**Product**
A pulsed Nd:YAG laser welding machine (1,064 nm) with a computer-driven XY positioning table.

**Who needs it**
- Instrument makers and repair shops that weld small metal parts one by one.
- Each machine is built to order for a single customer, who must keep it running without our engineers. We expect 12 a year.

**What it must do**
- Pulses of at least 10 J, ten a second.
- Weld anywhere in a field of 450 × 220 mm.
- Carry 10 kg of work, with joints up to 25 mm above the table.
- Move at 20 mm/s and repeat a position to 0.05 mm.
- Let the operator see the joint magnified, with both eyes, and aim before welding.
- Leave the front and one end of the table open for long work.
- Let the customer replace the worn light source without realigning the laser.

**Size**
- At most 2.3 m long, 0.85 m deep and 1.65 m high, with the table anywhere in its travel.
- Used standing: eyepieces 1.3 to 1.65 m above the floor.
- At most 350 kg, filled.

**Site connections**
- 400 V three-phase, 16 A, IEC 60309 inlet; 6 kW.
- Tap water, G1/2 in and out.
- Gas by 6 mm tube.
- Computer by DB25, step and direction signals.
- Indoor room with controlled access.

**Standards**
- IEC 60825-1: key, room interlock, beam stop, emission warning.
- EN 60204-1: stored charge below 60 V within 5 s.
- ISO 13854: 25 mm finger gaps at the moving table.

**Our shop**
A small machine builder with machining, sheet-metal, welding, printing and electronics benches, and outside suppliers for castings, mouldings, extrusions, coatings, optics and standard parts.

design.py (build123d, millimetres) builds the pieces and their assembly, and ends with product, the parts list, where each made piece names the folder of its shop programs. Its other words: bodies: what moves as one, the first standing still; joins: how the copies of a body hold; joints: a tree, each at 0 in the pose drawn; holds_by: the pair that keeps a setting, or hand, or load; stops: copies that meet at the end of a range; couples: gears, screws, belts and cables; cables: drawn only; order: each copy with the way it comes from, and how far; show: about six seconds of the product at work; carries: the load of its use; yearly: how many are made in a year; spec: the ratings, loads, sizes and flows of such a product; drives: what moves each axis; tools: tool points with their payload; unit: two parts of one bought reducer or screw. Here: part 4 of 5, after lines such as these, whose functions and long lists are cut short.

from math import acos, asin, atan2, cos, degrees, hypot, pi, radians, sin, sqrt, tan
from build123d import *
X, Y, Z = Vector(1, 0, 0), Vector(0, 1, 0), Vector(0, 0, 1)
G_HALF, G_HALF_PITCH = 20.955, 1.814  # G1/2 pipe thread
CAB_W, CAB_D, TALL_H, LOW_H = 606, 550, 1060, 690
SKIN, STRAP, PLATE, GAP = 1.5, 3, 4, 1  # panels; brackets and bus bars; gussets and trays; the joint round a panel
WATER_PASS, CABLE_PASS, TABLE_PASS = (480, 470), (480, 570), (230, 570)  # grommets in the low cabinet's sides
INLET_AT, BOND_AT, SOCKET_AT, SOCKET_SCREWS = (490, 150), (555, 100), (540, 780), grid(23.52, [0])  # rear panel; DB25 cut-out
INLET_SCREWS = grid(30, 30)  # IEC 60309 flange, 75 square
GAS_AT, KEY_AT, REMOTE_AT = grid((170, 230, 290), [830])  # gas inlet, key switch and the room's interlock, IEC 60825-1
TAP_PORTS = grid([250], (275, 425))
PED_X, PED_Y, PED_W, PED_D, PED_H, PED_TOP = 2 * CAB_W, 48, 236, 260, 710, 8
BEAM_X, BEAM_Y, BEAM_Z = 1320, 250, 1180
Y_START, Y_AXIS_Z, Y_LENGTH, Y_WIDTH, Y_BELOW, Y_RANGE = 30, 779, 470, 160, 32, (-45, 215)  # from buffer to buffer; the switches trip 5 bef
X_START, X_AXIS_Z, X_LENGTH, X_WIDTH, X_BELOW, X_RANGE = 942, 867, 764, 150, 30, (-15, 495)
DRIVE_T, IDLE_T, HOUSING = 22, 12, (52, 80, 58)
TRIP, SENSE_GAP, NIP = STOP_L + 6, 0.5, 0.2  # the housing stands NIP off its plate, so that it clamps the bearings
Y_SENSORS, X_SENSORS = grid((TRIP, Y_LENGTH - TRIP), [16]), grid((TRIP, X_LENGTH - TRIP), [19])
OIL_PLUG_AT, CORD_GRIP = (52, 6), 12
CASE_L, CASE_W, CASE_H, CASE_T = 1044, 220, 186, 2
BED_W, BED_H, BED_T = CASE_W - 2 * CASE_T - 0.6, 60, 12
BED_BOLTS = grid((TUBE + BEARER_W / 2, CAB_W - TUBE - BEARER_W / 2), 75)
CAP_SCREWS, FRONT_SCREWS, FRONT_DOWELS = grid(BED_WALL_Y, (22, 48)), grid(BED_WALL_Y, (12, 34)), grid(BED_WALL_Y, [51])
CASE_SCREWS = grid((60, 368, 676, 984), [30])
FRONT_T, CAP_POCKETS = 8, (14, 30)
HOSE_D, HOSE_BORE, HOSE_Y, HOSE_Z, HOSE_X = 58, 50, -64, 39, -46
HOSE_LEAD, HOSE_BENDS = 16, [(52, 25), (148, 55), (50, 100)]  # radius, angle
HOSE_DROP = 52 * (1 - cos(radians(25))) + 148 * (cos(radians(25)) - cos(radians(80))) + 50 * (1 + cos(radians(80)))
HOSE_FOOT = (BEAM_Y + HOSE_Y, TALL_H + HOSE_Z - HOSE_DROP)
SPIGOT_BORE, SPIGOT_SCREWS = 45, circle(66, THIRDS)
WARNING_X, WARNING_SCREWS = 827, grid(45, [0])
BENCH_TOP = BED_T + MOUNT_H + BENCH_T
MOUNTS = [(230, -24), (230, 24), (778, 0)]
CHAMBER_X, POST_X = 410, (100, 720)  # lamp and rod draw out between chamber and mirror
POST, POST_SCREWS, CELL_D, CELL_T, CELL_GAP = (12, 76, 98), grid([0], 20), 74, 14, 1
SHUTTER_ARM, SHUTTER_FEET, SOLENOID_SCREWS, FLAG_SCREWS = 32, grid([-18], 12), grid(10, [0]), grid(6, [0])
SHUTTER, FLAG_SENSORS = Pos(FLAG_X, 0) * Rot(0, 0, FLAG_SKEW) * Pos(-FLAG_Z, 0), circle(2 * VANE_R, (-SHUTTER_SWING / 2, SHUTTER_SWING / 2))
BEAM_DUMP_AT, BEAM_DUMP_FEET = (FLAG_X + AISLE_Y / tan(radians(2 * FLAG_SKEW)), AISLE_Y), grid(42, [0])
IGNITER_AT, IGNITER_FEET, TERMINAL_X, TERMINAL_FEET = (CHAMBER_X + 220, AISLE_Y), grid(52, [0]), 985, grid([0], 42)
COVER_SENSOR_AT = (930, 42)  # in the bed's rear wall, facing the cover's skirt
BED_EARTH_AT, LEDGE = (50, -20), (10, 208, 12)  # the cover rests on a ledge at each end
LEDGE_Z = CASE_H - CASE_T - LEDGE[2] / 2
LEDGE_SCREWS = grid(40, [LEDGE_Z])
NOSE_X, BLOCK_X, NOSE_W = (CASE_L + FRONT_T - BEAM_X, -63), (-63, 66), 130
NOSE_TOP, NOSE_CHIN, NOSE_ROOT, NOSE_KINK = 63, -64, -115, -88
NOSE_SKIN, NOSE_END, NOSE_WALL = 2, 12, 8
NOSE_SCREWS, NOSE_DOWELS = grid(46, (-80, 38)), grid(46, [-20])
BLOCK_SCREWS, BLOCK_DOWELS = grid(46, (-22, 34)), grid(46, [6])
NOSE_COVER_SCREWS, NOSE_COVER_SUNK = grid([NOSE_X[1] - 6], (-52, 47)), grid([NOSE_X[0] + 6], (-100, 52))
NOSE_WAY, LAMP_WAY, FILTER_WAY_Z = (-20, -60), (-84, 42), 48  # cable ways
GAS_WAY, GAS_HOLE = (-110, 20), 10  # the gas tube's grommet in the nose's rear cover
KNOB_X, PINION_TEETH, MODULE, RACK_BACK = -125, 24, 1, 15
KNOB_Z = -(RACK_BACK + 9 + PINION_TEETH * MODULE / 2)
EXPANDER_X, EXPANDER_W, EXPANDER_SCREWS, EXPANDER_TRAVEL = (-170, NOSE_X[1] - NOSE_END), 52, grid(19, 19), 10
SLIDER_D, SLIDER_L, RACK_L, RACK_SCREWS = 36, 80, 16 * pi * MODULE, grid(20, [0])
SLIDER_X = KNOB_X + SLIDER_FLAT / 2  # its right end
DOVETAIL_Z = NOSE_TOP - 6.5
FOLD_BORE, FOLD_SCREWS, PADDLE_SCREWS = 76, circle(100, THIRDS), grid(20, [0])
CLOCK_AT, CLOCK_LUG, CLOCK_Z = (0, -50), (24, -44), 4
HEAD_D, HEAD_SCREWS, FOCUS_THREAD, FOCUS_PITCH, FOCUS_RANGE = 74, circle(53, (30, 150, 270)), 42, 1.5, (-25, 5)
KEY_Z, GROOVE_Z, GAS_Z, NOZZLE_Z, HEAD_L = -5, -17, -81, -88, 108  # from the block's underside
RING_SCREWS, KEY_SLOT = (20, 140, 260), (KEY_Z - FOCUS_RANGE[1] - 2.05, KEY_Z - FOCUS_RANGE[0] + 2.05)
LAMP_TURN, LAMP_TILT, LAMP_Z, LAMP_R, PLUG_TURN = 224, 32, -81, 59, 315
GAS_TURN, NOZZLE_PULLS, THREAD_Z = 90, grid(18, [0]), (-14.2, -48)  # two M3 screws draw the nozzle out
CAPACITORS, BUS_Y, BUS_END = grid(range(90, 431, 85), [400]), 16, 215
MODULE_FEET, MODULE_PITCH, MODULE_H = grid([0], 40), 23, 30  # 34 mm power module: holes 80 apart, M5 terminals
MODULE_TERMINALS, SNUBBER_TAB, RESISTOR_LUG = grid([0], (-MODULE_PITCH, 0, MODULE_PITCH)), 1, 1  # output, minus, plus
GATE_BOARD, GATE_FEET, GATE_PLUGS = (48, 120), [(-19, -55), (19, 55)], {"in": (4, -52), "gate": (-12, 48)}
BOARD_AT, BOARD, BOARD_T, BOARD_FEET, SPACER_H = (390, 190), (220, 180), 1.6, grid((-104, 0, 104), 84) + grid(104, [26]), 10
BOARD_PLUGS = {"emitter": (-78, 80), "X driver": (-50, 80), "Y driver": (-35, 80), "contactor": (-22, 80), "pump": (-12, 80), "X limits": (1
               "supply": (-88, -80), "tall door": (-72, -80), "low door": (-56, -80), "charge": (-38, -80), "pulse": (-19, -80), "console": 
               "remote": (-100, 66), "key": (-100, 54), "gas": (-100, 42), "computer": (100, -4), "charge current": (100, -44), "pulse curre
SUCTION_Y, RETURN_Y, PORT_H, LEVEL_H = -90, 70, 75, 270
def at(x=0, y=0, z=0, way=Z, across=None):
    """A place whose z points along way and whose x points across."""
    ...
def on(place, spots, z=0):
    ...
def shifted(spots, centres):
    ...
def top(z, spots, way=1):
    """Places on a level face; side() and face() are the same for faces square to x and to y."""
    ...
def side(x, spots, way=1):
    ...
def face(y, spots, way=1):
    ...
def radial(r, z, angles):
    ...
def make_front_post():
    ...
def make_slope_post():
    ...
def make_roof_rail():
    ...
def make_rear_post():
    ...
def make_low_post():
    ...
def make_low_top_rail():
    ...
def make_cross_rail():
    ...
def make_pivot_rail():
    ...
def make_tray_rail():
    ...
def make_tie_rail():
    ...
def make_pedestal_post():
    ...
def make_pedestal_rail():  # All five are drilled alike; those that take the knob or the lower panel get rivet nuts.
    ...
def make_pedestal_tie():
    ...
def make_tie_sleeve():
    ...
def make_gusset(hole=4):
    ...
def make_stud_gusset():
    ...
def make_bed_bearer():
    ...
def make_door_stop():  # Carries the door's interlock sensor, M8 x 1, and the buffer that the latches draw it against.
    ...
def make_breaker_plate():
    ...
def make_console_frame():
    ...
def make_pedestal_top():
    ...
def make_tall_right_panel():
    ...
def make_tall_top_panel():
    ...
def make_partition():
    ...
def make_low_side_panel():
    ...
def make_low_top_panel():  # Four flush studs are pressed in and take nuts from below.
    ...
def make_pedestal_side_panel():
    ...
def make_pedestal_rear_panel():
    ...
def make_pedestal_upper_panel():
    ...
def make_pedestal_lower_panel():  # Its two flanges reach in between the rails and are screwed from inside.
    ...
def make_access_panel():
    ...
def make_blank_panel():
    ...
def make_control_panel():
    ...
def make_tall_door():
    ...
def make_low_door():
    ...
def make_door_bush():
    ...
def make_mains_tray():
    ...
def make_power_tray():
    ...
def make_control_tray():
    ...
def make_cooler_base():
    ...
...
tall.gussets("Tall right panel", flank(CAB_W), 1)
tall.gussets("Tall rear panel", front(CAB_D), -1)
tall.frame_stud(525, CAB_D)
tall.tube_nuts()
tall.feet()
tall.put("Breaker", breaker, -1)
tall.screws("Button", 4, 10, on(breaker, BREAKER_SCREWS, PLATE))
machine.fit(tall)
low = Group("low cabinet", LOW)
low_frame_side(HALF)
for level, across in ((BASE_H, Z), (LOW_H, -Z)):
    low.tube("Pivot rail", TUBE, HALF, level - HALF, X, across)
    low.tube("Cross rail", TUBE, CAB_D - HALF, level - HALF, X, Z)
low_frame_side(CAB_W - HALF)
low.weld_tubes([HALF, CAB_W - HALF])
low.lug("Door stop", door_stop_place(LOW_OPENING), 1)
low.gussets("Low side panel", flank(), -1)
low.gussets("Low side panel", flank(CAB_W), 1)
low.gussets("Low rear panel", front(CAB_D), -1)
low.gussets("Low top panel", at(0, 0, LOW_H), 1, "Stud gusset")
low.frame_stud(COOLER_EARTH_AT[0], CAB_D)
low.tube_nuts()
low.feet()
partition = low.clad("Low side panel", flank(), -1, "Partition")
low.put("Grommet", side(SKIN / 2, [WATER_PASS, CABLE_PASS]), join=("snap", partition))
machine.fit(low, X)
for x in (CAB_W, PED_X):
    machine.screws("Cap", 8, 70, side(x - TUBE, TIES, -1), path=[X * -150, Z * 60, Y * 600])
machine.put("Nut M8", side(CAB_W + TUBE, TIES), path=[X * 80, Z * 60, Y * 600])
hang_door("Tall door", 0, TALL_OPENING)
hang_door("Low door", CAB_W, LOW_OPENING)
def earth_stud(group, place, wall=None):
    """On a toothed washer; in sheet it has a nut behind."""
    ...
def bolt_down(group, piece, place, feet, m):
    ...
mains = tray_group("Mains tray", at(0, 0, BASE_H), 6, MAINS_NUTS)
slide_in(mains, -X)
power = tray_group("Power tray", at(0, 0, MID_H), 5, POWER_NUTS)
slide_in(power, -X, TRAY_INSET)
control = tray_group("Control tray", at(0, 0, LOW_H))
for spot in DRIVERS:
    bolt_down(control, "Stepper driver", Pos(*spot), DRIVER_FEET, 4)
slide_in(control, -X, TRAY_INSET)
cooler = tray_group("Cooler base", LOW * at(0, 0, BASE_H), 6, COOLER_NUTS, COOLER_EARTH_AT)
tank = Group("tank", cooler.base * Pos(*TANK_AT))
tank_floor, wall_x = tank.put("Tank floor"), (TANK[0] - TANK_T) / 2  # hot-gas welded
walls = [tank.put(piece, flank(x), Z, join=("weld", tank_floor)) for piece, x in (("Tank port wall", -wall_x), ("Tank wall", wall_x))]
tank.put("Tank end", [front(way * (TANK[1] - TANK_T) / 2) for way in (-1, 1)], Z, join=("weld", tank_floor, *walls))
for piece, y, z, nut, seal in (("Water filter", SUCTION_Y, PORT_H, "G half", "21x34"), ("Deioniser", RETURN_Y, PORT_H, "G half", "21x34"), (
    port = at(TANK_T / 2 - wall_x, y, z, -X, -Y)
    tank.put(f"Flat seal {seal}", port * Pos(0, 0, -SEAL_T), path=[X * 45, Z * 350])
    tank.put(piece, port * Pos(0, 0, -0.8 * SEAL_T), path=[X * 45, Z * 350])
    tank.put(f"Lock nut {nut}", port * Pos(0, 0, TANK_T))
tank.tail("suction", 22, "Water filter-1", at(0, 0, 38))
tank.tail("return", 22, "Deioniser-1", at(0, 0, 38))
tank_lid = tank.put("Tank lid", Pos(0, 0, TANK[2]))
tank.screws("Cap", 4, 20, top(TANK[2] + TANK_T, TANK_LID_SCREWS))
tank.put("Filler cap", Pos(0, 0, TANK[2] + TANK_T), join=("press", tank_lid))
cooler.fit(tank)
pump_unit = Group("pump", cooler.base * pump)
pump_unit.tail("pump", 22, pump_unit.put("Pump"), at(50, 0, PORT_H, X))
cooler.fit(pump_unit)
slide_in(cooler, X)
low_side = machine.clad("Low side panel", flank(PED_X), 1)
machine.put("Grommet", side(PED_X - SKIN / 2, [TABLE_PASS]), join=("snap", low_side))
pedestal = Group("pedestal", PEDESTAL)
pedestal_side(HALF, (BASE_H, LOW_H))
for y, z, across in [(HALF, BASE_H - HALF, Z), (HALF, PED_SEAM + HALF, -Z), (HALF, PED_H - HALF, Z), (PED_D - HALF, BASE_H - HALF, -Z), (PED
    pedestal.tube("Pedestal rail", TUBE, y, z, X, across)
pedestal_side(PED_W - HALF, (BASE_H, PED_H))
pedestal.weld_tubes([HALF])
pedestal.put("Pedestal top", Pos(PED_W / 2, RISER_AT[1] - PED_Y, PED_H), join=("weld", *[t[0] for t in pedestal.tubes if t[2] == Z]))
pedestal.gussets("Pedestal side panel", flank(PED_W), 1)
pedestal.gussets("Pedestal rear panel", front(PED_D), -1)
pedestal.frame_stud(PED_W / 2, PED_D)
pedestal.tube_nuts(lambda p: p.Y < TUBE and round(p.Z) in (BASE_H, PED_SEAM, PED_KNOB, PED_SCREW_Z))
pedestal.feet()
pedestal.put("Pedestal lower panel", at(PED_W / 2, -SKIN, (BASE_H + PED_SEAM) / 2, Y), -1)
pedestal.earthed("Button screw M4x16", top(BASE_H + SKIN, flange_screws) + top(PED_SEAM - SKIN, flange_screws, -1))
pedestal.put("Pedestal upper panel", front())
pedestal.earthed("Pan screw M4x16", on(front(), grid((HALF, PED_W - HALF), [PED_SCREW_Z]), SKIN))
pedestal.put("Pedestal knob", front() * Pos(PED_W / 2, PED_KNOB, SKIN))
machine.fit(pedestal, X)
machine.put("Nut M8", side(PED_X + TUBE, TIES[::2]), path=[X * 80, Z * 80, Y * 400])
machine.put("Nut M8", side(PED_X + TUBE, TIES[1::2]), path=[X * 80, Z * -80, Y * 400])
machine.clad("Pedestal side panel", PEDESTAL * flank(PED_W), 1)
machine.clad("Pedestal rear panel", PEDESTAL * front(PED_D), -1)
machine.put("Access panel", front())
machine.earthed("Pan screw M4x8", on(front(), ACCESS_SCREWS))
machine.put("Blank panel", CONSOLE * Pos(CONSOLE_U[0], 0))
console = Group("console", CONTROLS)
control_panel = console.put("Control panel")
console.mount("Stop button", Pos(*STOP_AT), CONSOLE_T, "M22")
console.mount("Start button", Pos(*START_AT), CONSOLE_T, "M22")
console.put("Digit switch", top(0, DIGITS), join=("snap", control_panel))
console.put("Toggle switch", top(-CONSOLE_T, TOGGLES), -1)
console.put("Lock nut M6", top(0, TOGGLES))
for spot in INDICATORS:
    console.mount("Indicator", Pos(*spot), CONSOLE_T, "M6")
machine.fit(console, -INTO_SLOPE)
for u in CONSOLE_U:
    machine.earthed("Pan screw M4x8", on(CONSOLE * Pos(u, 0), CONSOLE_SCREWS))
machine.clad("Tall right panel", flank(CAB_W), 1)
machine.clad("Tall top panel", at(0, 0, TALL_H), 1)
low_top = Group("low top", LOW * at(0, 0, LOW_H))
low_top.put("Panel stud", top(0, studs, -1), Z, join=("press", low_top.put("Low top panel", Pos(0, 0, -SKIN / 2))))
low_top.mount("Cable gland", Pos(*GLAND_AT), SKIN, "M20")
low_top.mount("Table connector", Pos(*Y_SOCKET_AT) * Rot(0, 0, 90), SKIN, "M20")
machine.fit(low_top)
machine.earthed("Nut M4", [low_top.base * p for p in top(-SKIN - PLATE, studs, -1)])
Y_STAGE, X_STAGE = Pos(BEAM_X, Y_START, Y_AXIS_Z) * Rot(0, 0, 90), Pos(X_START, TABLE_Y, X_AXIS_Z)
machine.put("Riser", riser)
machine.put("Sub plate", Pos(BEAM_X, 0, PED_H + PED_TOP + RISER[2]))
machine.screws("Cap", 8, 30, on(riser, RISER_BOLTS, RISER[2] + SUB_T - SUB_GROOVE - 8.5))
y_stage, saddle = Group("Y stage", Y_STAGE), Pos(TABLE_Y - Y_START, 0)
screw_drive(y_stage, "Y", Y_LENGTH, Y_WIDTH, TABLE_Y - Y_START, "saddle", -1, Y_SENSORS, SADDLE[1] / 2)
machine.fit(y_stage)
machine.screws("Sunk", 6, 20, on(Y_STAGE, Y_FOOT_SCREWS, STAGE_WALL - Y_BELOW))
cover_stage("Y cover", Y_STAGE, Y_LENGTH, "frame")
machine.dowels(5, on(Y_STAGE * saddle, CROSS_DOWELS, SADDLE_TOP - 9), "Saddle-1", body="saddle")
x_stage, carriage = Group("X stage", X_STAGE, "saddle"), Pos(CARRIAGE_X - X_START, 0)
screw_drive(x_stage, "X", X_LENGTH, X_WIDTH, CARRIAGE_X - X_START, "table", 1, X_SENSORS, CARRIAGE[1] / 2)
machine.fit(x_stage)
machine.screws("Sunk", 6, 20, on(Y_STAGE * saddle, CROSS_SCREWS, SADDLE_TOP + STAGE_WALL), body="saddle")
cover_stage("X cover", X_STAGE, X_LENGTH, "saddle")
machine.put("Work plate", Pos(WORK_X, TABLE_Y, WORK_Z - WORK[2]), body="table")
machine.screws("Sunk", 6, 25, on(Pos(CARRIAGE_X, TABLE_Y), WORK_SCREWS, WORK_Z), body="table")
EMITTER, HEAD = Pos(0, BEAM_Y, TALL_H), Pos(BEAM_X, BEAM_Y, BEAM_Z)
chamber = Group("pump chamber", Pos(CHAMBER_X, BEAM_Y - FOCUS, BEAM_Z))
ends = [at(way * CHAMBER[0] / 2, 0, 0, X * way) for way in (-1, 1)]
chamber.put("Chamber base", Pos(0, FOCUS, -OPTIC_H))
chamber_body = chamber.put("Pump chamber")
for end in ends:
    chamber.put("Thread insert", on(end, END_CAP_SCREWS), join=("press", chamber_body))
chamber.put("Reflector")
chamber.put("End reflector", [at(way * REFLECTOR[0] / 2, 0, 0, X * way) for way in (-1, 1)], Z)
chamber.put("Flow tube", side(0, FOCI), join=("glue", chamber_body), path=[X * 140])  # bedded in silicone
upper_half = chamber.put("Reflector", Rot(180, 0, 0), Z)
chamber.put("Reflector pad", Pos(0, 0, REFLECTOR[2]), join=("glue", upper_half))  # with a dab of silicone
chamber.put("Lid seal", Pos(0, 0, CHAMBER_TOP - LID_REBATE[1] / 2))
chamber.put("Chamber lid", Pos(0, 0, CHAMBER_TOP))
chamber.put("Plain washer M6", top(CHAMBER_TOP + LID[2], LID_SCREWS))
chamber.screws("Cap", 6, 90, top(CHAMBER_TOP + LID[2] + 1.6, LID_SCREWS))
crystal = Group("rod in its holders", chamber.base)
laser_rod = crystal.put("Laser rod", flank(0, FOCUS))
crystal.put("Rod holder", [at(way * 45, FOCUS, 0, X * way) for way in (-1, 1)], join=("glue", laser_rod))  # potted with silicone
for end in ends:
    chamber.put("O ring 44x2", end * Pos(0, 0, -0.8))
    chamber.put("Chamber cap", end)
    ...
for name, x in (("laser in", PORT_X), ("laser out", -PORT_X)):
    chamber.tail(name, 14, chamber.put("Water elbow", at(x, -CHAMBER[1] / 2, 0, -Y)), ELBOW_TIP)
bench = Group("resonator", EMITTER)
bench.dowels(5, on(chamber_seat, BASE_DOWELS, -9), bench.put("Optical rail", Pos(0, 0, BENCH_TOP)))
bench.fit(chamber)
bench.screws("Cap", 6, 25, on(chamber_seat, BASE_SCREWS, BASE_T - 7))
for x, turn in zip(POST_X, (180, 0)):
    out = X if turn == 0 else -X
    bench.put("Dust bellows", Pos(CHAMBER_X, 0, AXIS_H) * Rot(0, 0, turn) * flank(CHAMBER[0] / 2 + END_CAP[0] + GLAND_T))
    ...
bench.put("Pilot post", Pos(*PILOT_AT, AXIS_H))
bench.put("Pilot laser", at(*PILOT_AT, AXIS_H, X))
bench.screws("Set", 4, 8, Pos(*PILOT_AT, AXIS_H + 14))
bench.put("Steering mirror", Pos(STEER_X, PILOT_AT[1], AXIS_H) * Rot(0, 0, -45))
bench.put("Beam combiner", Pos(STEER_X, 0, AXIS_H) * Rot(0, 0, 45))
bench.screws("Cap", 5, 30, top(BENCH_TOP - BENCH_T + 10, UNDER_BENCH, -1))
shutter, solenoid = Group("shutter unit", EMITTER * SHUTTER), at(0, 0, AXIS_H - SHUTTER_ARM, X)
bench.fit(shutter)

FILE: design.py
bench.screws("Cap", 4, 10, on(SHUTTER, SHUTTER_FEET, BENCH_TOP + STRAP))

# ---- Expander
expander = Group("expander", HEAD)
expander.put("Expander body")
slider = at(SLIDER_X, 0, 0, -X, -Z)
expander.put("Lens slider", slider, body="expander", path=[X * -90])
expander.put("Diverging lens", slider * Pos(0, 0, SLIDER_L - 11), body="expander")
expander.put("Small ring", slider * Pos(0, 0, SLIDER_L - 5), body="expander")
rack = at(KNOB_X, 0, -RACK_BACK, -Z)
expander.put("Rack", rack, body="expander")
expander.screws("Cap", 3, 10, on(rack, RACK_SCREWS, 4.5), body="expander")
pinion = at(KNOB_X, 0, KNOB_Z, Y, -Z)
expander.put("Pinion", pinion, -Z, body="expander knob")
expander.put("Knob shaft", pinion * Pos(0, 0, -EXPANDER_W / 2), -1, body="expander knob")
expander.put("Wave washer", pinion * Pos(0, 0, CLIP_Z - 0.7 - EXPANDER_W / 2), body="expander knob")
expander.put("E clip", pinion * Pos(0, 0, CLIP_Z - EXPANDER_W / 2) * Rot(0, 0, 180), -Z, body="expander knob", join=("snap", "Knob shaft-1"))
expander.screws("Set", 4, 5, pinion * at(7.4, 0, 10, X), body="expander knob")
expander.put("Collimating lens", flank(EXPANDER_X[1] - 8))
expander.put("O ring 35x2.5", flank(EXPANDER_X[1] - 1))

# ---- Mirror block and focusing head
fold, fold_flange = Group("fold mirror", HEAD), at(0, NOSE_W / 2 + CELL_GAP, 0, Y, -X)
paddle = at(0, 0, 0, (X + Z).normalized(), X - Z)
fold.put("Fold mirror", paddle, join=("glue", fold.put("Fold paddle", paddle)))  # bedded in silicone
fold.put("Fold flange", fold_flange)
fold.screws("Sunk", 5, 20, on(fold_flange * Rot(0, 0, 45), PADDLE_SCREWS, 8))
head, chin = Group("head", HEAD), Pos(0, 0, NOSE_CHIN)
head.put("Mirror block")
head.dowels(5, side(BLOCK_X[0] + 9, BLOCK_DOWELS, -1), "Mirror block-1")
head.put("Dowel 5x16", face(NOSE_W / 2 - 9, [CLOCK_AT]), join=("press", "Mirror block-1"))
head.put("O ring 80x3", fold_flange * Pos(0, 0, -1.25))
head.fit(fold, path=[Y * 110])
head.screws("Cap", 4, 16, on(fold_flange, FOLD_SCREWS, 8))
head.screws("Set", 3, 10, [fold_flange * at(way * 12.5, CLOCK_AT[1], CLOCK_Z, X * way) for way in (-1, 1)])
head.put("Head mount", chin, -1)
head.screws("Cap", 4, 30, top(NOSE_CHIN - 21.5, HEAD_SCREWS, -1))
head.put("Focus ring", chin, -1, body="focus ring")
head.screws("Set", 4, 6, radial(HEAD_D / 2, NOSE_CHIN + GROOVE_Z, RING_SCREWS), body="focus ring", join=("glue", "Focus ring-1"))  # thread-locked, their tips run in the groove
barrel = Group("lens barrel", HEAD * chin, "focus")
barrel.put("Lens barrel")
for piece, z in (("Large ring", -61), ("Focus lens", -67), ("Large ring", -70), ("Cover glass", -72), ("Large ring", -75)):
    barrel.put(piece, Pos(0, 0, z), -1)
nozzle = Group("nozzle", barrel.base * Pos(0, 0, NOZZLE_Z), "focus")
nozzle.put("Gas nozzle")
nozzle.put("O ring 42x2", Pos(0, 0, -4.35))
barrel.fit(nozzle, -Z)
barrel.screws("Set", 4, 8, radial(30.97, NOZZLE_Z - 13, [90]))
barrel.put("Gas fitting", radial(35, GAS_Z, [GAS_TURN]))
barrel.put("Gas plug", radial(35, GAS_Z, [PLUG_TURN]))
head.fit(barrel, -Z)
head.screws("Set", 4, 16, radial(33.5, NOSE_CHIN + KEY_Z, [90]), join=("glue", "Head mount-1"))  # thread-locked, its tip keys the barrel
work_lamp = chin * Rot(0, 0, LAMP_TURN) * Pos(35, 0, LAMP_Z)
head.put("Lamp holder", work_lamp, Plane(work_lamp).x_dir, body="focus")
head.put("Work lamp", work_lamp, body="focus", unit=True)
head.put("O ring 44x2", Pos(0, 0, NOSE_TOP - 18.8))
head.put("Viewing shutter", Pos(0, 0, NOSE_TOP - 18))
microscope = Pos(0, 0, NOSE_TOP)
head.put("Microscope body", microscope)
head.put("Microscope head", microscope, unit=True)
head.put("Zoom knob", microscope * ZOOM_AT, body="zoom", unit=True)
head.screws("Set", 6, 25, at(50, 0, DOVETAIL_Z, X))

# ---- Nose and emitter
nose = Group("nose", HEAD)
nose.put("Nose")
nose.dowels(5, side(NOSE_X[0] + 9, NOSE_DOWELS, -1), "Nose-1")
nose.fit(expander, path=[Y * -120])
nose.screws("Cap", 4, 16, side(NOSE_X[1] - 4.5, EXPANDER_SCREWS))
nose.fit(head, X)
for y, z in BLOCK_SCREWS:
    nose.screws("Cap", 6, 25, at(EXPANDER_X[1], y, z, -X), path=[X * -28, Y * 2 * y])
for piece, way in (("Nose front cover", -1), ("Nose rear cover", 1)):
    nose.put(piece, front(way * (NOSE_W - NOSE_SKIN) / 2), Y * way)
    nose.screws("Button", 3, 8, face(way * NOSE_W / 2, NOSE_COVER_SCREWS, way))
    nose.screws("Sunk", 3, 8, face(way * NOSE_W / 2, NOSE_COVER_SUNK, way))
nose.put("Tube grommet", face((NOSE_W - NOSE_SKIN) / 2, [GAS_WAY]), join=("snap", "Nose rear cover-1"))
knob = at(KNOB_X, -NOSE_W / 2 - 1, KNOB_Z, -Y, -Z)
nose.put("Expander knob", knob, body="expander knob")
nose.screws("Set", 4, 8, knob * at(12.4, 0, 6, X), body="expander knob")

machine.put("Bed", EMITTER)
machine.screws("Cap", 10, 25, on(EMITTER, BED_BOLTS, BED_T))
bolt_down(machine, "Igniter", EMITTER * Pos(*IGNITER_AT, BED_T), IGNITER_FEET, 4)
bolt_down(machine, "Beam dump", EMITTER * Pos(*BEAM_DUMP_AT, BED_T), BEAM_DUMP_FEET, 4)
machine.put("Cover sensor", EMITTER * face(BED_W / 2 - SENSE_GAP, [COVER_SENSOR_AT], -1)[0])
machine.put("Lock nut M12", EMITTER * face(BED_W / 2 - BED_T, [COVER_SENSOR_AT], -1)[0])
bolt_down(machine, "Plug box", EMITTER * Pos(TERMINAL_X, 0, BED_T), TERMINAL_FEET, 4)
earth_stud(machine, EMITTER * Pos(*BED_EARTH_AT, BED_T))
machine.put("Rail mount", on(EMITTER, MOUNTS, BED_T))
machine.fit(bench)
machine.screws("Cap", 8, 50, on(EMITTER, MOUNTS, BENCH_TOP - 10))
machine.put("Front plate", EMITTER * Pos(CASE_L, 0), X)
machine.screws("Sunk", 6, 20, on(EMITTER * flank(CASE_L), FRONT_SCREWS, FRONT_T))
machine.put("Dowel 5x40", on(EMITTER * flank(CASE_L), FRONT_DOWELS, -12), join=("press", "Bed-1"))
machine.fit(nose, X)
machine.screws("Cap", 6, 20, [HEAD * p for p in side(NOSE_X[0] - FRONT_T, NOSE_SCREWS, -1)])
cap = Group("rear cap", EMITTER)
cap.put("Cap spigot", at(HOSE_X, HOSE_Y, HOSE_Z, -X), join=("press", cap.put("Rear cap")))
machine.fit(cap, -X)
machine.screws("Cap", 6, 50, [EMITTER * p for p in side(HOSE_X + 8, CAP_SCREWS, -1)])
for x, way in ((0, 1), (CASE_L, -1)):
    machine.put("Cover ledge", EMITTER * Pos(x + way * LEDGE[0] / 2, 0, LEDGE_Z), X * way)
    machine.screws("Cap", 4, 16, [EMITTER * p for p in side(x + way * LEDGE[0], LEDGE_SCREWS, way)])
case = Group("emitter cover", EMITTER * Pos(0, BED_W / 2 + CASE_T - CASE_W / 2))
case.put("Emitter cover", at(CASE_L / 2, 0, CASE_H, -Z))
case.put("Emission lamp", Pos(WARNING_X, 0, CASE_H))
case.screws("Button", 4, 8, top(CASE_H - CASE_T, shifted(WARNING_SCREWS, [(WARNING_X, 0)]), -1))
machine.fit(case, path=[Z * 200])
machine.earthed("Button screw M4x10", [case.base * p for p in face(CASE_W / 2, CASE_SCREWS)])

# ---- The panels that close the cabinets, and the hose
left = Group("left panel")
left.put("Tall left panel", flank(SKIN / 2))
left.put("Panel spigot", at(SKIN, *HOSE_FOOT, -X, -Y), -1)
left.screws("Button", 4, 8, side(0, shifted(SPIGOT_SCREWS, [HOSE_FOOT]), -1))
machine.fit(left, -X)
machine.panel_screws("Tall left panel", flank(), -1)
HOSE = EMITTER * at(HOSE_X, HOSE_Y, HOSE_Z, -Y)
hose = Group("hose", HOSE)
conduit = hose.put("Hose", join=("press", "Cap spigot-1", "Panel spigot-1"))  # pushed on by hand; it is the clips that squeeze it tight
hose.put("Hose clip", [at(x, y, 0, X, -Z) for x, y in ((-7, 0), (-HOSE_X - 13, -HOSE_DROP))], join=("clamp", conduit))
machine.fit(hose, -X)

rear = Group("tall rear panel")
rear.put("Tall rear panel", front(CAB_D - SKIN / 2))
rear.put("Mains inlet", face(CAB_D, [INLET_AT]))
rear.screws("Cap", 5, 16, face(CAB_D + 6, shifted(INLET_SCREWS, [INLET_AT])))
rear.put("Nut M5", face(CAB_D - SKIN, shifted(INLET_SCREWS, [INLET_AT]), -1))
earth_stud(rear, face(CAB_D - SKIN, [BOND_AT], -1)[0], SKIN)
rear.put("Computer socket", face(CAB_D - SKIN, [SOCKET_AT]), -1)
rear.screws("Button", 3, 6, face(CAB_D, shifted(SOCKET_SCREWS, [SOCKET_AT])))
rear.mount("Key switch", face(CAB_D, [KEY_AT])[0], SKIN, "M22")
rear.mount("Interlock socket", face(CAB_D, [REMOTE_AT])[0], SKIN, "M20")
rear.put("Gas valve", at(GAS_AT[0], CAB_D - SKIN, GAS_AT[1], Y, -X), -1)
rear.put("Lock nut M20", face(CAB_D, [GAS_AT]))
machine.fit(rear, Y)
machine.panel_screws("Tall rear panel", front(CAB_D), -1)
rear = Group("low rear panel", LOW)
rear.put("Low rear panel", front(CAB_D - SKIN / 2))
for port in face(CAB_D, TAP_PORTS):
    rear.mount("Water port", port, SKIN, "G half")
rear.tail("valve", 16, rear.put("Water valve", face(CAB_D - 8, TAP_PORTS[:1], -1)), at(0, 0, 70))
rear.tail("drain", 16, rear.put("Hose tail", face(CAB_D - 8, TAP_PORTS[1:], -1)), at(0, 0, 38))
machine.fit(rear, path=[Y * 100])
machine.panel_screws("Low rear panel", LOW * front(CAB_D), -1)


# ======== Cables and water tubes: they rise in the chases before and behind the trays
# A sheathed cable is drawn as one, without its cores, lugs and plug
CABLES = []
MAINS, PULSE, SIGNAL, WATER, EARTH, TABLE = "black rubber", "orange rubber", "grey rubber", "#78b4e0 rubber", "#a0c030 rubber", "#c4c8cc rubber"


def lead(d, finish, *way, r=None, riding=0, body="saddle"):
    """A cable along the corners of way, each rounded to r where there is room. The first riding corners move with the body."""
    points, r = [Vector(p) for p in way], r or 4 * d
    legs = [b - a for a, b in zip(points, points[1:])]
    wants = [0, *[r * tan(radians(a.get_angle(b)) / 2) for a, b in zip(legs, legs[1:])], 0]
    room = [min(1, leg.length / (a + b + 1e-9)) for leg, a, b in zip(legs, wants, wants[1:])]
    takes = [0, *[want * min(a, b) for want, a, b in zip(wants[1:], room, room[1:])], 0]
    through = []
    for k, leg in enumerate(legs):
        u = leg.normalized()
        start, end = points[k] + u * takes[k], points[k + 1] - u * takes[k + 1]
        for n, p in [(k, start), (k + 1, end)][:1 + ((end - start).length > 0.5)]:
            through.append([body if n < riding else "frame", [round(c, 2) for c in p], [round(c, 4) for c in u]])
    CABLES.append({"d": d, "finish": finish, "through": through})


def above(p, z):
    return (p[0], p[1], z)


def hop(d, finish, a, b, z):
    """From one terminal up to the level z, across, and down onto another."""
    lead(d, finish, a, above(a, z), above(b, z), b)


def to_chase(p, z, lane):
    return [p, above(p, z), (*lane, z)]


def between_trays(d, finish, a, za, lane, zb, b):
    lead(d, finish, *to_chase(a, za, lane), *to_chase(b, zb, lane)[::-1])


def through_partition(hole, dy, dz, x):
    """From the low cabinet through a grommet to x in the chase."""
    return [(CAB_W + 60, hole[0] + dy, hole[1] + dz), (x, hole[0] + dy, hole[1] + dz)]


def through_hose(dy, out):
    """The corners of a way up the hose, dy beside its middle and out toward the outside of the loop."""
    p, heading, corners = Vector(HOSE_X - HOSE_LEAD, HOSE_FOOT[0] + dy, TALL_H + HOSE_Z + out), 0, []
    toward = lambda a: Vector(-cos(radians(a)), 0, -sin(radians(a)))
    for r, turn in HOSE_BENDS:
        for _ in range(2):
            reach = (r + out) * tan(radians(turn / 4))
            corners.append(p + toward(heading) * reach)
            heading += turn / 2
            p = corners[-1] + toward(heading) * reach
    return corners[::-1]


def spot(copy, x=0, y=0, z=0):
    """A point of a copy, in the product's frame."""
    name, _, number = copy.rpartition("-")
    return tuple((PLACES[name][int(number) - 1] * Pos(x, y, z)).position)


def plug(name, dx=0):
    return spot("Control board-1", BOARD_PLUGS[name][0] + dx, BOARD_PLUGS[name][1], BOARD_T)


def bus(n, way):
    return spot(f"Bus bar-{n}", way * BUS_END, 0, STRAP + 5)


def pole(copy, k, screwed=False):
    """Terminal k of a power module: -1, 0 or 1 along y."""
    return spot(copy, 0, k * MODULE_PITCH, MODULE_H + (SNUBBER_TAB + RESISTOR_LUG + 5) * screwed)


def contact(x, y):
    return spot("Contactor-1", x, y, 63)


HOSE_AT_Y, HOSE_LOW, HOSE_HIGH = *HOSE_FOOT, TALL_H + HOSE_Z

# ---- Mains
inlet, line, load = spot("Mains inlet-1", 0, 0, -25), spot("Mains filter-1", 0, 62, 70), spot("Mains filter-1", 0, -62, 70)
lead(9, MAINS, inlet, above(line, inlet[2]), line)
feed, outlet, strip = spot("Breaker-1", 0, 45, -55), spot("Breaker-1", -13, -48, -55), spot("Terminal strip-1", 31, 0, 28)
lead(9, MAINS, load, above(load, feed[2]), (feed[0], 130, feed[2]), feed)
lead(9, MAINS, outlet, (outlet[0], *strip[1:]), strip)
hop(9, MAINS, spot("Terminal strip-1", 5, -10, 50), contact(0, -33), 175)
hop(5, MAINS, spot("Terminal strip-1", -15, 10, 50), spot("Control fuse-1", 0, -12, 70), 160)
hop(5, MAINS, spot("Control fuse-1", 0, 12, 70), spot("Transformer-1", 36, 0, 154), 225)
hop(5, MAINS, spot("Transformer-1", 0, 0, 154), contact(-20, -33), 238)
between_trays(5, MAINS, spot("Transformer-1", -36, 0, 154), 225, (190, 490), 750, spot("Logic supply-1", -20, 55, 30))
between_trays(5, MAINS, contact(-22, 33), 250, (110, 490), 750, spot("Drive supply-1", 0, 95, 30))
between_trays(5, MAINS, contact(22, 33), 225, (520, 520), 385, spot("Simmer supply-1", 0, 38, 70))
between_trays(9, MAINS, contact(-10, 33), 238, (140, 505), 520, pole("Rectifier-1", 0))
between_trays(4, SIGNAL, contact(-1, 37), 212, (374, 500), 745, plug("contactor"))
pump_box = spot("Pump-1", -115, 0, PORT_H + 85)
way = through_partition(CABLE_PASS, 10, -10, 440)
lead(7, MAINS, pump_box, above(pump_box, way[0][2]), (pump_box[0], *way[0][1:]), way[1], *to_chase(spot("Pump breaker-1", 0, 32, 54.6), 200, way[1][:2])[::-1])
hop(7, MAINS, spot("Terminal strip-1", 20, 14, 50), spot("Pump contactor-1", 10, 32, 49), 186)
hop(7, MAINS, spot("Pump contactor-1", 10, -32, 49), spot("Pump breaker-1", 0, -32, 54.6), 150)
between_trays(4, SIGNAL, spot("Pump contactor-1", -12, 32, 49), 260, (388, 488), 757, plug("pump"))

# ---- Lamp circuit
hop(6, PULSE, pole("Rectifier-1", -1), pole("Transistor module-1", 1, True), 410)
hop(6, PULSE, pole("Transistor module-1", -1), spot("Charge sensor-1", 16, 0, 40), 370)
between_trays(6, PULSE, spot("Charge sensor-1", -16, 0, 40), 360, (185, 48), 215, spot("Charge choke-1", 25, 0, 124))
between_trays(6, PULSE, spot("Charge choke-1", -25, 0, 124), 215, (105, 48), 470, bus(1, -1))
hop(6, MAINS, pole("Transistor module-1", 0, True), spot("Capacitor-2", 0, BUS_Y, 157), 495)  # the two freewheel diodes
hop(8, MAINS, pole("Transistor module-2", 0, True), spot("Capacitor-3", 0, BUS_Y, 157), 485)
hop(4, PULSE, spot("Capacitor-2", 0, -BUS_Y, 157), spot("Dump resistor-1", 0, 25, 40), 462)
hop(4, PULSE, spot("Dump resistor-1", 0, -25, 40), spot("Dump relay-1", -12, -14, 60), 398)
hop(4, MAINS, spot("Dump relay-1", -12, 14, 60), spot("Capacitor-4", 0, BUS_Y, 157), 462)
between_trays(4, SIGNAL, spot("Dump relay-1", 14, -18, 60), 370, (425, 48), 195, contact(20, -33))
hop(3, PULSE, spot("Simmer supply-1", 15, -30, 70), spot("Capacitor-5", 0, -BUS_Y, 157), 456)  # the bank's voltage monitor
hop(6, MAINS, pole("Rectifier-1", 1), bus(2, -1), 485)
hop(8, PULSE, bus(1, 1), spot("Bank fuse-1", 32, 0, 46), 477)
hop(8, PULSE, spot("Bank fuse-1", -32, 0, 46), pole("Transistor module-2", 1, True), 378)
hop(8, PULSE, pole("Transistor module-2", -1), spot("Pulse sensor-1", -16, 0, 40), 372)
hop(8, PULSE, spot("Pulse sensor-1", 16, 0, 40), pole("Blocking diode-1", -1), 372)
for n, x in ((1, -7), (2, 7)):
    hop(3, PULSE, spot("Bleeder-1", x, 25, 26), spot("Capacitor-1", 0, (2 * n - 3) * BUS_Y, 157), 452 + 4 * n)
between_trays(8, PULSE, pole("Blocking diode-1", 1), 500, (300, 500), 215, spot("Choke-1", -26, 0, 134))
between_trays(3, PULSE, spot("Simmer supply-1", -20, 20, 70), 370, (490, 480), 195, spot("Choke-1", 33, 0, 134))
hop(3, MAINS, spot("Simmer supply-1", -20, -20, 70), spot("Capacitor-5", 0, BUS_Y, 157), 456)
lead(8, PULSE, *to_chase(spot("Choke-1", 15, 0, 134), 228, (335, 515)), (335, 515, HOSE_LOW + 12), (335, HOSE_AT_Y - 5, HOSE_LOW + 12), *through_hose(-5, -12), spot("Igniter-1", -45, 0, 15))
anode, cathode, fired = spot("Lamp connector-2", 0, 0, 20), spot("Lamp connector-1", 0, 0, 20), spot("Igniter-1", -15, 0, 56)
lead(8, PULSE, fired, above(fired, BEAM_Z), (anode[0] + 15, *anode[1:]), anode)
lead(8, MAINS, *to_chase(bus(2, 1), 480, (410, 505)), (410, 505, HOSE_LOW + 22), (410, HOSE_AT_Y + 5, HOSE_LOW + 22), (150, HOSE_AT_Y + 5, HOSE_LOW + 22), *through_hose(5, -12),
     (CHAMBER_X - 230, HOSE_AT_Y + 5, HOSE_HIGH - 12), (CHAMBER_X - 195, HOSE_AT_Y + 12, BEAM_Z - 45), (cathode[0] - 25, *cathode[1:]), cathode)
for n, name in ((1, "charge"), (2, "pulse")):
    hop(4, SIGNAL, spot(f"Gate board-{n}", *GATE_PLUGS["gate"], BOARD_T), spot(f"Transistor module-{n}", -11, -29, MODULE_H - 4), 350)
    between_trays(4, SIGNAL, spot(f"Gate board-{n}", *GATE_PLUGS["in"], BOARD_T), 540, (335 + 12 * n, 485), 770, plug(name))
    between_trays(4, SIGNAL, spot(f"{name.capitalize()} sensor-1", 0, -8, 40), 345, (130 + 120 * n, 48), 774 - 8 * n, plug(f"{name} current"))
between_trays(4, SIGNAL, spot("Simmer supply-1", 15, 0, 70), 620, (468, 490), 800, plug("simmer"))

# ---- Controls
hop(4, SIGNAL, spot("Logic supply-1", 20, -55, 30), plug("supply"), 750)
for n, axis in ((1, "X"), (2, "Y")):
    hop(5, MAINS, spot("Drive supply-1", 30, 20 * n - 100, 30), spot(f"Stepper driver-{n}", -20, -40, 34), 750 + 7 * n)
    hop(4, SIGNAL, plug(f"{axis} driver"), spot(f"Stepper driver-{n}", 15, -40, 34), 752)
    hop(6, TABLE, spot(f"Stepper driver-{n}", 10, 40, 34), spot("Plug box-1", -9, 35 - 12 * n, 26), 790 - 10 * n)
    hop(4, SIGNAL, plug(f"{axis} limits"), spot("Plug box-1", -9, -12 * n, 26), 745)
socket, port = spot("Computer socket-1", 0, 0, -10), plug("computer")
lead(7, SIGNAL, socket, (socket[0], 300, socket[2]), above(port, socket[2]), port)
loom = [(f"Digit switch-{n}", -28) for n in (1, 2, 3)] + [("Indicator-2", -16), *[(f"Toggle switch-{n}", -14) for n in (3, 2, 1)], ("Indicator-1", -16), ("Start button-1", -42)]
for (copy, z), end in zip([*loom, ("Stop button-1", -42)], [*[plug("console", 4.5 * k - 18) for k in range(len(loom))], plug("stop")]):
    lead(4, SIGNAL, spot(copy, 0, 0, z), spot(copy, 0, 0, z - 25), above(end, 810), end)
eye = spot("Door sensor-1", 0, 0, 32)
lead(4, SIGNAL, eye, (eye[0], 90, eye[2]), above(plug("tall door"), eye[2]), plug("tall door"))
eye, way = spot("Door sensor-2", 0, 0, 32), through_partition(CABLE_PASS, -2, -14, 545)
lead(4, SIGNAL, eye, (eye[0], 90, eye[2]), *way, *to_chase(plug("low door"), 820, way[1][:2])[::-1])
for name, tip in (("key", spot("Key switch-1", 0, 0, -42)), ("remote", spot("Interlock socket-1", 0, 0, -20)), ("gas", spot("Gas valve-1", 0, 30, -34))):
    lead(4, SIGNAL, tip, (tip[0], 440, tip[2]), above(plug(name), tip[2]), plug(name))

# ---- Cooler
box, way = spot("Plug box-2", 0, 25, 26), through_partition(CABLE_PASS, 15, 2, 460)
lead(6, SIGNAL, box, above(box, way[0][2]), (760, *way[0][1:]), way[1], *to_chase(plug("cooler"), 810, way[1][:2])[::-1])
for k, (copy, z) in enumerate((("Temperature sensor-1", 40), ("Conductivity sensor-1", 40), ("Pressure switch-1", 40))):
    tip, end = spot(copy, 0, 0, z), spot("Plug box-2", 10, 10 * k - 28, 26)
    lead(4, SIGNAL, tip, spot(copy, 0, 0, z + 20 + 10 * k), above(end, 150), end)
for start, out, end in [(("Level switch-1", 0, 0, 20), -X, (10, 12)), (("Water valve-1", 15, 45, 28), X, (-10, 28))]:
    tip, end = spot(*start), spot("Plug box-2", *end, 26)
    lead(4, SIGNAL, tip, Vector(tip) + out * 20, (tip[0] + 20 * out.X, end[1], tip[2]), above(end, 150), end)

tip, end = spot("Flow switch-1", 0, -15, 30), spot("Plug box-2", -10, -16, 26)
lead(4, SIGNAL, tip, above(tip, 380), above(end, 340), end)

# ---- Water, in one loop: tank, pump, restrictor, heat sink, laser, flow switch, exchanger, deioniser
ends = {name: spot(clip, 0, 0, -5) for name, clip in TAILS.items()}
lead(22, WATER, ends["suction"], ends["pump"])
tail, way, pipe = ends["to sink"], through_partition(WATER_PASS, -7, -8, 572), ends["sink in"]
lead(14, WATER, tail, (760, *tail[1:]), (760, tail[1], 485), (760, *way[0][1:]), way[1], (way[1][0], pipe[1], way[1][2]), (way[1][0], *pipe[1:]), pipe, r=44)
pipe, lane, elbow = ends["sink out"], (515, 522), ends["laser in"]
lead(14, WATER, pipe, (550, *pipe[1:]), (550, pipe[1], 500), (*lane, 500), (*lane, HOSE_LOW), (lane[0], HOSE_AT_Y - 12, HOSE_LOW), *through_hose(-12, 0),
     (CHAMBER_X - 75, HOSE_AT_Y - 12, HOSE_HIGH), (elbow[0] - 50, *elbow[1:]), elbow, r=46)
tail, way, elbow = ends["from laser"], through_partition(WATER_PASS, -7, 9, 565), ends["laser out"]
lead(14, WATER, tail, (900, *tail[1:]), (900, *way[0][1:]), way[1], (way[1][0] - 5, 525, 575), (way[1][0] - 5, 525, HOSE_LOW - 20), (way[1][0], HOSE_AT_Y + 12, HOSE_LOW - 20), (250, HOSE_AT_Y + 12, HOSE_LOW), *through_hose(12, 0),
     (50, HOSE_AT_Y + 12, HOSE_HIGH), (150, *elbow[1:]), elbow)
tail, end = ends["to tank"], ends["return"]
lead(22, WATER, tail, (tail[0] + 80, *tail[1:]), (end[0] - 80, *end[1:]), end)
for start, tail in ((ends["valve"], ends["tap in"]), (ends["drain"], ends["tap out"])):
    lead(16, WATER, start, (start[0], *tail[1:]), tail)

# ---- Earth: from the inlet to the mains tray's stud, and on from stud to stud to each frame, tray and door, the rear panel, the emitter's bed and the logic supply's minus
main, power_stud, control_stud, cooler_stud, bed_stud, panel_stud = (spot(f"Earth stud-{n}", 0, 0, 22) for n in range(1, 7))
earth = spot("Mains inlet-1", 12, 0, -25)
lead(4, EARTH, earth, (earth[0], 490, earth[2]), (main[0], 440, earth[2]), above(main, earth[2]), main)
lead(4, EARTH, panel_stud, above(main, panel_stud[2]), main)
between_trays(4, EARTH, main, 215, (495, 48), 335, power_stud)
between_trays(4, EARTH, main, 228, (450, 48), 745, control_stud)
way = through_partition(CABLE_PASS, -13, -4, 585)
lead(4, EARTH, cooler_stud, above(cooler_stud, 610), (760, way[0][1], 610), way[0], way[1], (585, 330, way[1][2]), *to_chase(power_stud, way[1][2], (585, 330))[1::-1])
lead(4, EARTH, control_stud, above(control_stud, 850), (150, HOSE_AT_Y, HOSE_LOW), *through_hose(0, 0), (12, HOSE_AT_Y, HOSE_HIGH), (12, bed_stud[1], bed_stud[2] - 10), (bed_stud[0] - 3, bed_stud[1], bed_stud[2] - 10))
hop(4, EARTH, spot("Logic supply-1", 35, 55, 30), control_stud, 835)
hop(4, EARTH, spot(STUDS["tall cabinet"], 0, 0, 12), main, 88)
hop(4, EARTH, spot(STUDS["low cabinet"], 0, 0, 12), cooler_stud, 88)
tip, way = spot(STUDS["pedestal"], 0, 0, 12), (TABLE_PASS[0], TABLE_PASS[1] - 14)
lead(4, EARTH, tip, above(tip, 90), (tip[0], *way), (PED_X - 80, *way), above(cooler_stud, way[1]), cooler_stud)
for name, stud in (("tall door", power_stud), ("low door", cooler_stud)):
    tip = spot(STUDS[name], 0, 0, 12)
    lead(4, EARTH, tip, (tip[0], 50, tip[2]), (tip[0] - 50, 60, tip[2] + 40), above(stud, tip[2] + 20), stud, riding=1, body=name)

# ---- Emitter
emitter_box = lambda x, y: spot("Plug box-3", x, y, 26)
lead(7, SIGNAL, plug("emitter"), above(plug("emitter"), HOSE_LOW - 40), (120, HOSE_AT_Y, HOSE_LOW - 12), *through_hose(0, 12), (30, HOSE_AT_Y, HOSE_HIGH + 12), (30, BEAM_Y + 65, HOSE_HIGH + 12),
     (TERMINAL_X - 60, BEAM_Y + 65, HOSE_HIGH + 36), above(emitter_box(8, 26), HOSE_HIGH + 36), emitter_box(8, 26))
tip, end = spot("Igniter-1", 30, 0, 56), emitter_box(-10, -26)
lead(4, SIGNAL, tip, above(tip, 1148), (730, BEAM_Y - 97, 1140), (860, BEAM_Y - 97, 1140), above(end, 1140), end)
tip, end = spot("Solenoid-1", -17, 0, 11), emitter_box(-10, -18)
lead(4, SIGNAL, tip, spot("Solenoid-1", -50, 0, 11), (940, BEAM_Y - 50, 1135), above(end, 1128), end)
for n in (1, 2):
    tip, bend, end = spot(f"Shutter sensor-{n}", 0, 0, 40), spot(f"Shutter sensor-{n}", 0, 0, 64), emitter_box(-10, 24 - 8 * n)
    lead(4, SIGNAL, tip, bend, (bend[0], BEAM_Y + 52, tip[2] + 8), (950, BEAM_Y + 52, tip[2] + 8), above(end, tip[2] + 8), end)
tip, end = spot("Pilot laser-1", 0, 0, 18), emitter_box(0, 0)
lead(4, SIGNAL, tip, (end[0], *tip[1:]), above(end, 1140), end)
tip, end = spot("Cover sensor-1", 0, 0, 35), emitter_box(-10, 28)
lead(4, SIGNAL, tip, Vector(tip) - Y * 22, (950, BEAM_Y + 46, 1122), above(end, 1122), end, r=13)
hop(4, SIGNAL, spot("Emission lamp-1"), emitter_box(8, 14), 1215)
nose_way = lambda x, dy: (x, BEAM_Y + NOSE_WAY[0] + dy, BEAM_Z + NOSE_WAY[1])
tip = spot("Viewing shutter-1", -25, 0, 3)
lead(4, SIGNAL, tip, (1200, *tip[1:]), (1130, BEAM_Y - 30, tip[2] - 8), nose_way(1095, 3), nose_way(TERMINAL_X + 8, 3), emitter_box(8, NOSE_WAY[0] + 3))
tip, hole = spot("Work lamp-1", *(LAMP_AXIS * Pos(-18, 0, 50)).position), (BEAM_X + LAMP_WAY[0], BEAM_Y + LAMP_WAY[1])
lead(4, SIGNAL, tip, (BEAM_X - 48, BEAM_Y - 12, 1105), (*hole, 1105), (*hole, 1165), (1135, hole[1], 1165), nose_way(1095, -3), nose_way(TERMINAL_X + 8, -3), emitter_box(8, NOSE_WAY[0] - 3),
     r=12, riding=1, body="focus")

# ---- Gas: from the valve in the rear panel up the hose, through bed and nose, and in a free loop to the back of the barrel
tip, valve, hole = spot("Gas fitting-1", 0, 0, 2), spot("Gas valve-1", 0, 0, -50), (BEAM_X + GAS_WAY[0], BEAM_Z + GAS_WAY[1])
gas_way = lambda x: Vector(nose_way(x, 0)) + Z * 4.5
lead(6, SIGNAL, tip, (tip[0], BEAM_Y + 130, tip[2]), (tip[0], BEAM_Y + 130, hole[1]), (hole[0], BEAM_Y + 110, hole[1]), (hole[0], BEAM_Y + 36, hole[1]), (1125, BEAM_Y + 36, hole[1]), (1125, BEAM_Y + 30, 1156),
     gas_way(1082), gas_way(1012), (1012, BEAM_Y + 82, 1160), (60, BEAM_Y + 82, 1160), (40, BEAM_Y + 20, 1135), (40, HOSE_AT_Y + 9, HOSE_HIGH + 20), (0, HOSE_AT_Y + 9, HOSE_HIGH + 15), *through_hose(9, 15)[::-1],
     (90, HOSE_AT_Y + 9, HOSE_LOW - 15), (valve[0], 420, valve[2]), valve, riding=2, body="focus")

# ---- Table: one cable to each stage carries its motor's and its switches' cores; the X cable's bow toward the back is its slack for the Y travel
tip, gland, way = spot("Junction box-2", -24 - CORD_GRIP, 0, 7), spot("Cable gland-1"), through_partition(CABLE_PASS, -6, 8, 510)
lead(8, TABLE, tip, (815, *tip[1:]), (790, 330, 810), (742, 460, 785), (688, 440, 778), above(gland, 794), above(gland, way[0][2]), (gland[0], *way[0][1:]), way[1],
     *to_chase(spot("Plug box-1", 9, 15, 26), 760, way[1][:2])[::-1], r=70, riding=2)
tip, port, way = spot("Junction box-1", -24 - CORD_GRIP, 0, 7), spot("Table connector-1", 0, 0, -20), through_partition(CABLE_PASS, 5, 12, 495)
lead(8, TABLE, tip, (tip[0], -84, tip[2]), (1352, -72, 707), (1298, -30, 672), (1230, 10, 704), (port[0], 60, 701), spot("Table connector-1", -26, 0, 11), r=60)
lead(8, TABLE, port, above(port, TABLE_PASS[1]), (PED_X - 80, *TABLE_PASS),
     (800, *way[0][1:]), way[1], *to_chase(spot("Plug box-1", 9, -15, 26), 795, way[1][:2])[::-1], r=44)
for k in (0, 2.2):  # a twisted pair for each phase
    tip, end = spot("Stepper-1", 4, -28.2, k - 30), spot("Junction box-1", k, -15, 7)
    lead(2, MAINS, tip, above(tip, 722), (1324, k - 68, 648), (1386, k - 48, 648), (1388, k - 34, 694), above(end, 724), end, r=30)
    tip, end = spot("Stepper-2", 0, -28.5, k - 20), spot("Junction box-2", k, 15, 7)
    lead(2, MAINS, tip, (tip[0] + 40, tip[1], 795), above(end, 795), end, r=14, riding=4)
for n in range(4):
    stage, hand, reach = ((Y_STAGE, -1, Y_WIDTH / 2 + 4.5), (X_STAGE, 1, X_WIDTH / 2 + 4.5))[n // 2]
    (x, z), drop = (Y_SENSORS + X_SENSORS)[n], 8 * (n % 2)
    way = [(x - 4, reach, z), *([(x - 20, reach, z), (x - 50, reach, z - drop)] if drop else []), (-38, reach, z - drop), (-38, HOUSING[1] / 2 + 14, 10 - drop)]
    lead(4, MAINS, *[(stage * Pos(u, hand * v, w)).position for u, v, w in way], riding=len(way) * (n // 2))


def copies(name, piece):
    return [place * piece for place in PLACES[name]]


if __name__ == "__main__":
    assembly = Compound(children=[
        *copies("Front post", make_front_post()),  # Front post
        *copies("Tray rail", make_tray_rail()),  # Tray rail
        *copies("Rear post", make_rear_post()),  # Rear post
        *copies("Slope post", make_slope_post()),  # Slope post
        *copies("Roof rail", make_roof_rail()),  # Roof rail
        *copies("Cross rail", make_cross_rail()),  # Cross rail
        *copies("Pivot rail", make_pivot_rail()),  # Pivot rail
        *copies("Tie rail", make_tie_rail()),  # Tie rail
        *copies("Tie sleeve", make_tie_sleeve()),  # Tie sleeve
        *copies("Bed bearer", make_bed_bearer()),  # Bed bearer
        *copies("Breaker plate", make_breaker_plate()),  # Breaker plate
        *copies("Console frame", make_console_frame()),  # Console frame
        *copies("Door stop", make_door_stop()),  # Door stop
        *copies("Gusset", make_gusset()),  # Gusset
        *copies("Weld stud", make_weld_stud()),  # Weld stud
        *copies("Rivet nut M4", make_rivet_nut(4)),  # Rivet nut M4
        *copies("Tube insert", make_tube_insert()),  # Tube insert
        *copies("Levelling foot", make_levelling_foot()),  # Levelling foot
        *copies("Breaker", make_breaker()),  # Breaker
        *copies("Button screw M4x10", make_button_screw(4, 10)),  # Button screw M4x10
        *copies("Low post", make_low_post()),  # Low post
        *copies("Low top rail", make_low_top_rail()),  # Low top rail
        *copies("Stud gusset", make_stud_gusset()),  # Stud gusset
        *copies("Partition", make_partition()),  # Partition
        *copies("Earthing washer", make_earthing_washer()),  # Earthing washer
        *copies("Button screw M4x6", make_button_screw(4, 6)),  # Button screw M4x6
        *copies("Grommet", make_grommet()),  # Grommet
        *copies("Cap screw M8x70", make_cap_screw(8, 70)),  # Cap screw M8x70
        *copies("Nut M8", make_nut(8)),  # Nut M8
        *copies("Door sensor", make_door_sensor()),  # Door sensor
        *copies("Lock nut M8", make_lock_nut(8)),  # Lock nut M8
        *copies("Buffer", make_buffer()),  # Buffer
        *copies("Tall door", make_tall_door()),  # Tall door
        *copies("Thrust washer", make_thrust_washer()),  # Thrust washer
        *copies("Door bush", make_door_bush()),  # Door bush
        *copies("Latch housing", make_latch_housing()),  # Latch housing
        *copies("Latch wing", make_latch_wing()),  # Latch wing
        *copies("Lock nut M10", make_lock_nut(10)),  # Lock nut M10
        *copies("Fastener housing", make_fastener_housing()),  # Fastener housing
        *copies("Fastener head", make_fastener_head()),  # Fastener head
        *copies("Cap screw M4x20", make_cap_screw(4, 20)),  # Cap screw M4x20
        *copies("Latch cam", make_latch_cam()),  # Latch cam
        *copies("Pan screw M4x8", make_pan_screw(4, 8)),  # Pan screw M4x8
        *copies("Low door", make_low_door()),  # Low door
        *copies("Mains tray", make_mains_tray()),  # Mains tray
        *copies("Rivet nut M6", make_rivet_nut(6)),  # Rivet nut M6
        *copies("Toothed washer", make_toothed_washer()),  # Toothed washer
        *copies("Earth stud", make_earth_stud()),  # Earth stud
        *copies("Nut M6", make_nut(6)),  # Nut M6
        *copies("Transformer", make_transformer()),  # Transformer
        *copies("Cap screw M6x20", make_cap_screw(6, 20)),  # Cap screw M6x20
        *copies("Choke", make_choke()),  # Choke
        *copies("Charge choke", make_charge_choke()),  # Charge choke
        *copies("Mains filter", make_mains_filter()),  # Mains filter
        *copies("Button screw M4x8", make_button_screw(4, 8)),  # Button screw M4x8
        *copies("Din rail", make_din_rail()),  # Din rail
        *copies("Pump breaker", make_pump_breaker()),  # Pump breaker
        *copies("Pump contactor", make_pump_contactor()),  # Pump contactor
        *copies("Control fuse", make_control_fuse()),  # Control fuse
        *copies("Contactor", make_contactor()),  # Contactor
        *copies("Terminal strip", make_terminal_strip()),  # Terminal strip
        *copies("Button screw M4x16", make_button_screw(4, 16)),  # Button screw M4x16
        *copies("Power tray", make_power_tray()),  # Power tray
        *copies("Rivet nut M5", make_rivet_nut(5)),  # Rivet nut M5
        *copies("Can washer", make_can_washer()),  # Can washer
        *copies("Capacitor", make_capacitor()),  # Capacitor
        *copies("Can nut", make_can_nut()),  # Can nut
        *copies("Bus bar", make_bus_bar()),  # Bus bar
        *copies("Cap screw M5x12", make_cap_screw(5, 12)),  # Cap screw M5x12
        *copies("Nut M5", make_nut(5)),  # Nut M5
        *copies("Sink base", make_sink_base()),  # Sink base
        *copies("Sink pipe", make_sink_pipe()),  # Sink pipe
        *copies("Sink top", make_sink_top()),  # Sink top
        *copies("Pipe union", make_pipe_union()),  # Pipe union
        *copies("Tube clip 14", make_tube_clip(14)),  # Tube clip 14
        *copies("Cap screw M5x40", make_cap_screw(5, 40)),  # Cap screw M5x40
        *copies("Rectifier", make_rectifier()),  # Rectifier
        *copies("Cap screw M5x16", make_cap_screw(5, 16)),  # Cap screw M5x16
        *copies("Transistor module", make_transistor_module()),  # Transistor module
        *copies("Blocking diode", make_blocking_diode()),  # Blocking diode
        *copies("Board spacer", make_board_spacer()),  # Board spacer
        *copies("Gate board", make_gate_board()),  # Gate board
        *copies("Button screw M3x6", make_button_screw(3, 6)),  # Button screw M3x6
        *copies("Snubber", make_snubber()),  # Snubber
        *copies("Snubber resistor", make_snubber_resistor()),  # Snubber resistor
        *copies("Cap screw M5x10", make_cap_screw(5, 10)),  # Cap screw M5x10
        *copies("Charge sensor", make_current_sensor()),  # Charge sensor
        *copies("Pulse sensor", make_current_sensor()),  # Pulse sensor
        *copies("Bank fuse", make_bank_fuse()),  # Bank fuse
        *copies("Simmer supply", make_simmer_supply()),  # Simmer supply
        *copies("Bleeder", make_bleeder()),  # Bleeder
        *copies("Dump resistor", make_dump_resistor()),  # Dump resistor
        *copies("Dump relay", make_dump_relay()),  # Dump relay
        *copies("Control tray", make_control_tray()),  # Control tray
        *copies("Control board", make_control_board()),  # Control board
        *copies("Stepper driver", make_stepper_driver()),  # Stepper driver
        *copies("Drive supply", make_drive_supply()),  # Drive supply
        *copies("Logic supply", make_logic_supply()),  # Logic supply
        *copies("Plug box", make_plug_box()),  # Plug box
        *copies("Cooler base", make_cooler_base()),  # Cooler base
        *copies("Tank floor", make_tank_floor()),  # Tank floor
        *copies("Tank port wall", make_tank_port_wall()),  # Tank port wall
        *copies("Tank wall", make_tank_wall()),  # Tank wall
        *copies("Tank end", make_tank_end()),  # Tank end
        *copies("Flat seal 21x34", make_flat_seal(21, 34)),  # Flat seal 21x34
        *copies("Water filter", make_water_filter()),  # Water filter
        *copies("Lock nut G half", make_lock_nut(G_HALF)),  # Lock nut G half
        *copies("Deioniser", make_deioniser()),  # Deioniser
        *copies("Flat seal 10x20", make_flat_seal(10, 20)),  # Flat seal 10x20
        *copies("Level switch", make_level_switch()),  # Level switch
        *copies("Tube clip 22", make_tube_clip(22)),  # Tube clip 22
        *copies("Tank lid", make_tank_lid()),  # Tank lid
        *copies("Filler cap", make_filler_cap()),  # Filler cap
        *copies("Washer", make_washer()),  # Washer
        *copies("Cap screw M6x30", make_cap_screw(6, 30)),  # Cap screw M6x30
        *copies("Pump", make_pump()),  # Pump
        *copies("Manifold", make_manifold()),  # Manifold
        *copies("Temperature sensor", make_temperature_sensor()),  # Temperature sensor
        *copies("Conductivity sensor", make_conductivity_sensor()),  # Conductivity sensor
        *copies("Pressure switch", make_pressure_switch()),  # Pressure switch
        *copies("Restrictor bonnet", make_restrictor_bonnet()),  # Restrictor bonnet
        *copies("Restrictor needle", make_restrictor_needle()),  # Restrictor needle
        *copies("Water elbow", make_water_elbow()),  # Water elbow
        *copies("Exchanger bracket", make_exchanger_bracket()),  # Exchanger bracket

        *copies("Heat exchanger", make_heat_exchanger()),  # Heat exchanger
        *copies("Flow switch", make_flow_switch()),  # Flow switch
        *copies("Tube clip 16", make_tube_clip(16)),  # Tube clip 16
        *copies("Cap screw M6x10", make_cap_screw(6, 10)),  # Cap screw M6x10
        *copies("Low side panel", make_low_side_panel()),  # Low side panel
        *copies("Pedestal post", make_pedestal_post()),  # Pedestal post
        *copies("Pedestal tie", make_pedestal_tie()),  # Pedestal tie
        *copies("Pedestal rail", make_pedestal_rail()),  # Pedestal rail
        *copies("Pedestal top", make_pedestal_top()),  # Pedestal top
        *copies("Pedestal lower panel", make_pedestal_lower_panel()),  # Pedestal lower panel
        *copies("Pedestal upper panel", make_pedestal_upper_panel()),  # Pedestal upper panel
        *copies("Pan screw M4x16", make_pan_screw(4, 16)),  # Pan screw M4x16
        *copies("Pedestal knob", make_pedestal_knob()),  # Pedestal knob
        *copies("Pedestal side panel", make_pedestal_side_panel()),  # Pedestal side panel
        *copies("Pedestal rear panel", make_pedestal_rear_panel()),  # Pedestal rear panel
        *copies("Access panel", make_access_panel()),  # Access panel
        *copies("Blank panel", make_blank_panel()),  # Blank panel
        *copies("Control panel", make_control_panel()),  # Control panel
        *copies("Stop button", make_stop_button()),  # Stop button
        *copies("Lock nut M22", make_lock_nut(22)),  # Lock nut M22
        *copies("Start button", make_start_button()),  # Start button
        *copies("Digit switch", make_digit_switch()),  # Digit switch
        *copies("Toggle switch", make_toggle_switch()),  # Toggle switch
        *copies("Lock nut M6", make_lock_nut(6)),  # Lock nut M6
        *copies("Indicator", make_indicator()),  # Indicator
        *copies("Tall right panel", make_tall_right_panel()),  # Tall right panel
        *copies("Tall top panel", make_tall_top_panel()),  # Tall top panel
        *copies("Low top panel", make_low_top_panel()),  # Low top panel
        *copies("Panel stud", make_panel_stud()),  # Panel stud
        *copies("Cable gland", make_cable_gland()),  # Cable gland
        *copies("Lock nut M20", make_lock_nut(20)),  # Lock nut M20
        *copies("Nut M4", make_nut(4)),  # Nut M4
        *copies("Riser", make_riser()),  # Riser
        *copies("Table connector", make_table_connector()),  # Table connector
        *copies("Sub plate", make_sub_plate()),  # Sub plate
        *copies("Cap screw M8x30", make_cap_screw(8, 30)),  # Cap screw M8x30
        *copies("Y channel", make_y_channel()),  # Y channel
        *copies("Dowel 3x16", make_dowel(3, 16)),  # Dowel 3x16
        *copies("Diamond pin 3x16", make_diamond_pin(3, 16, 7.5)),  # Diamond pin 3x16
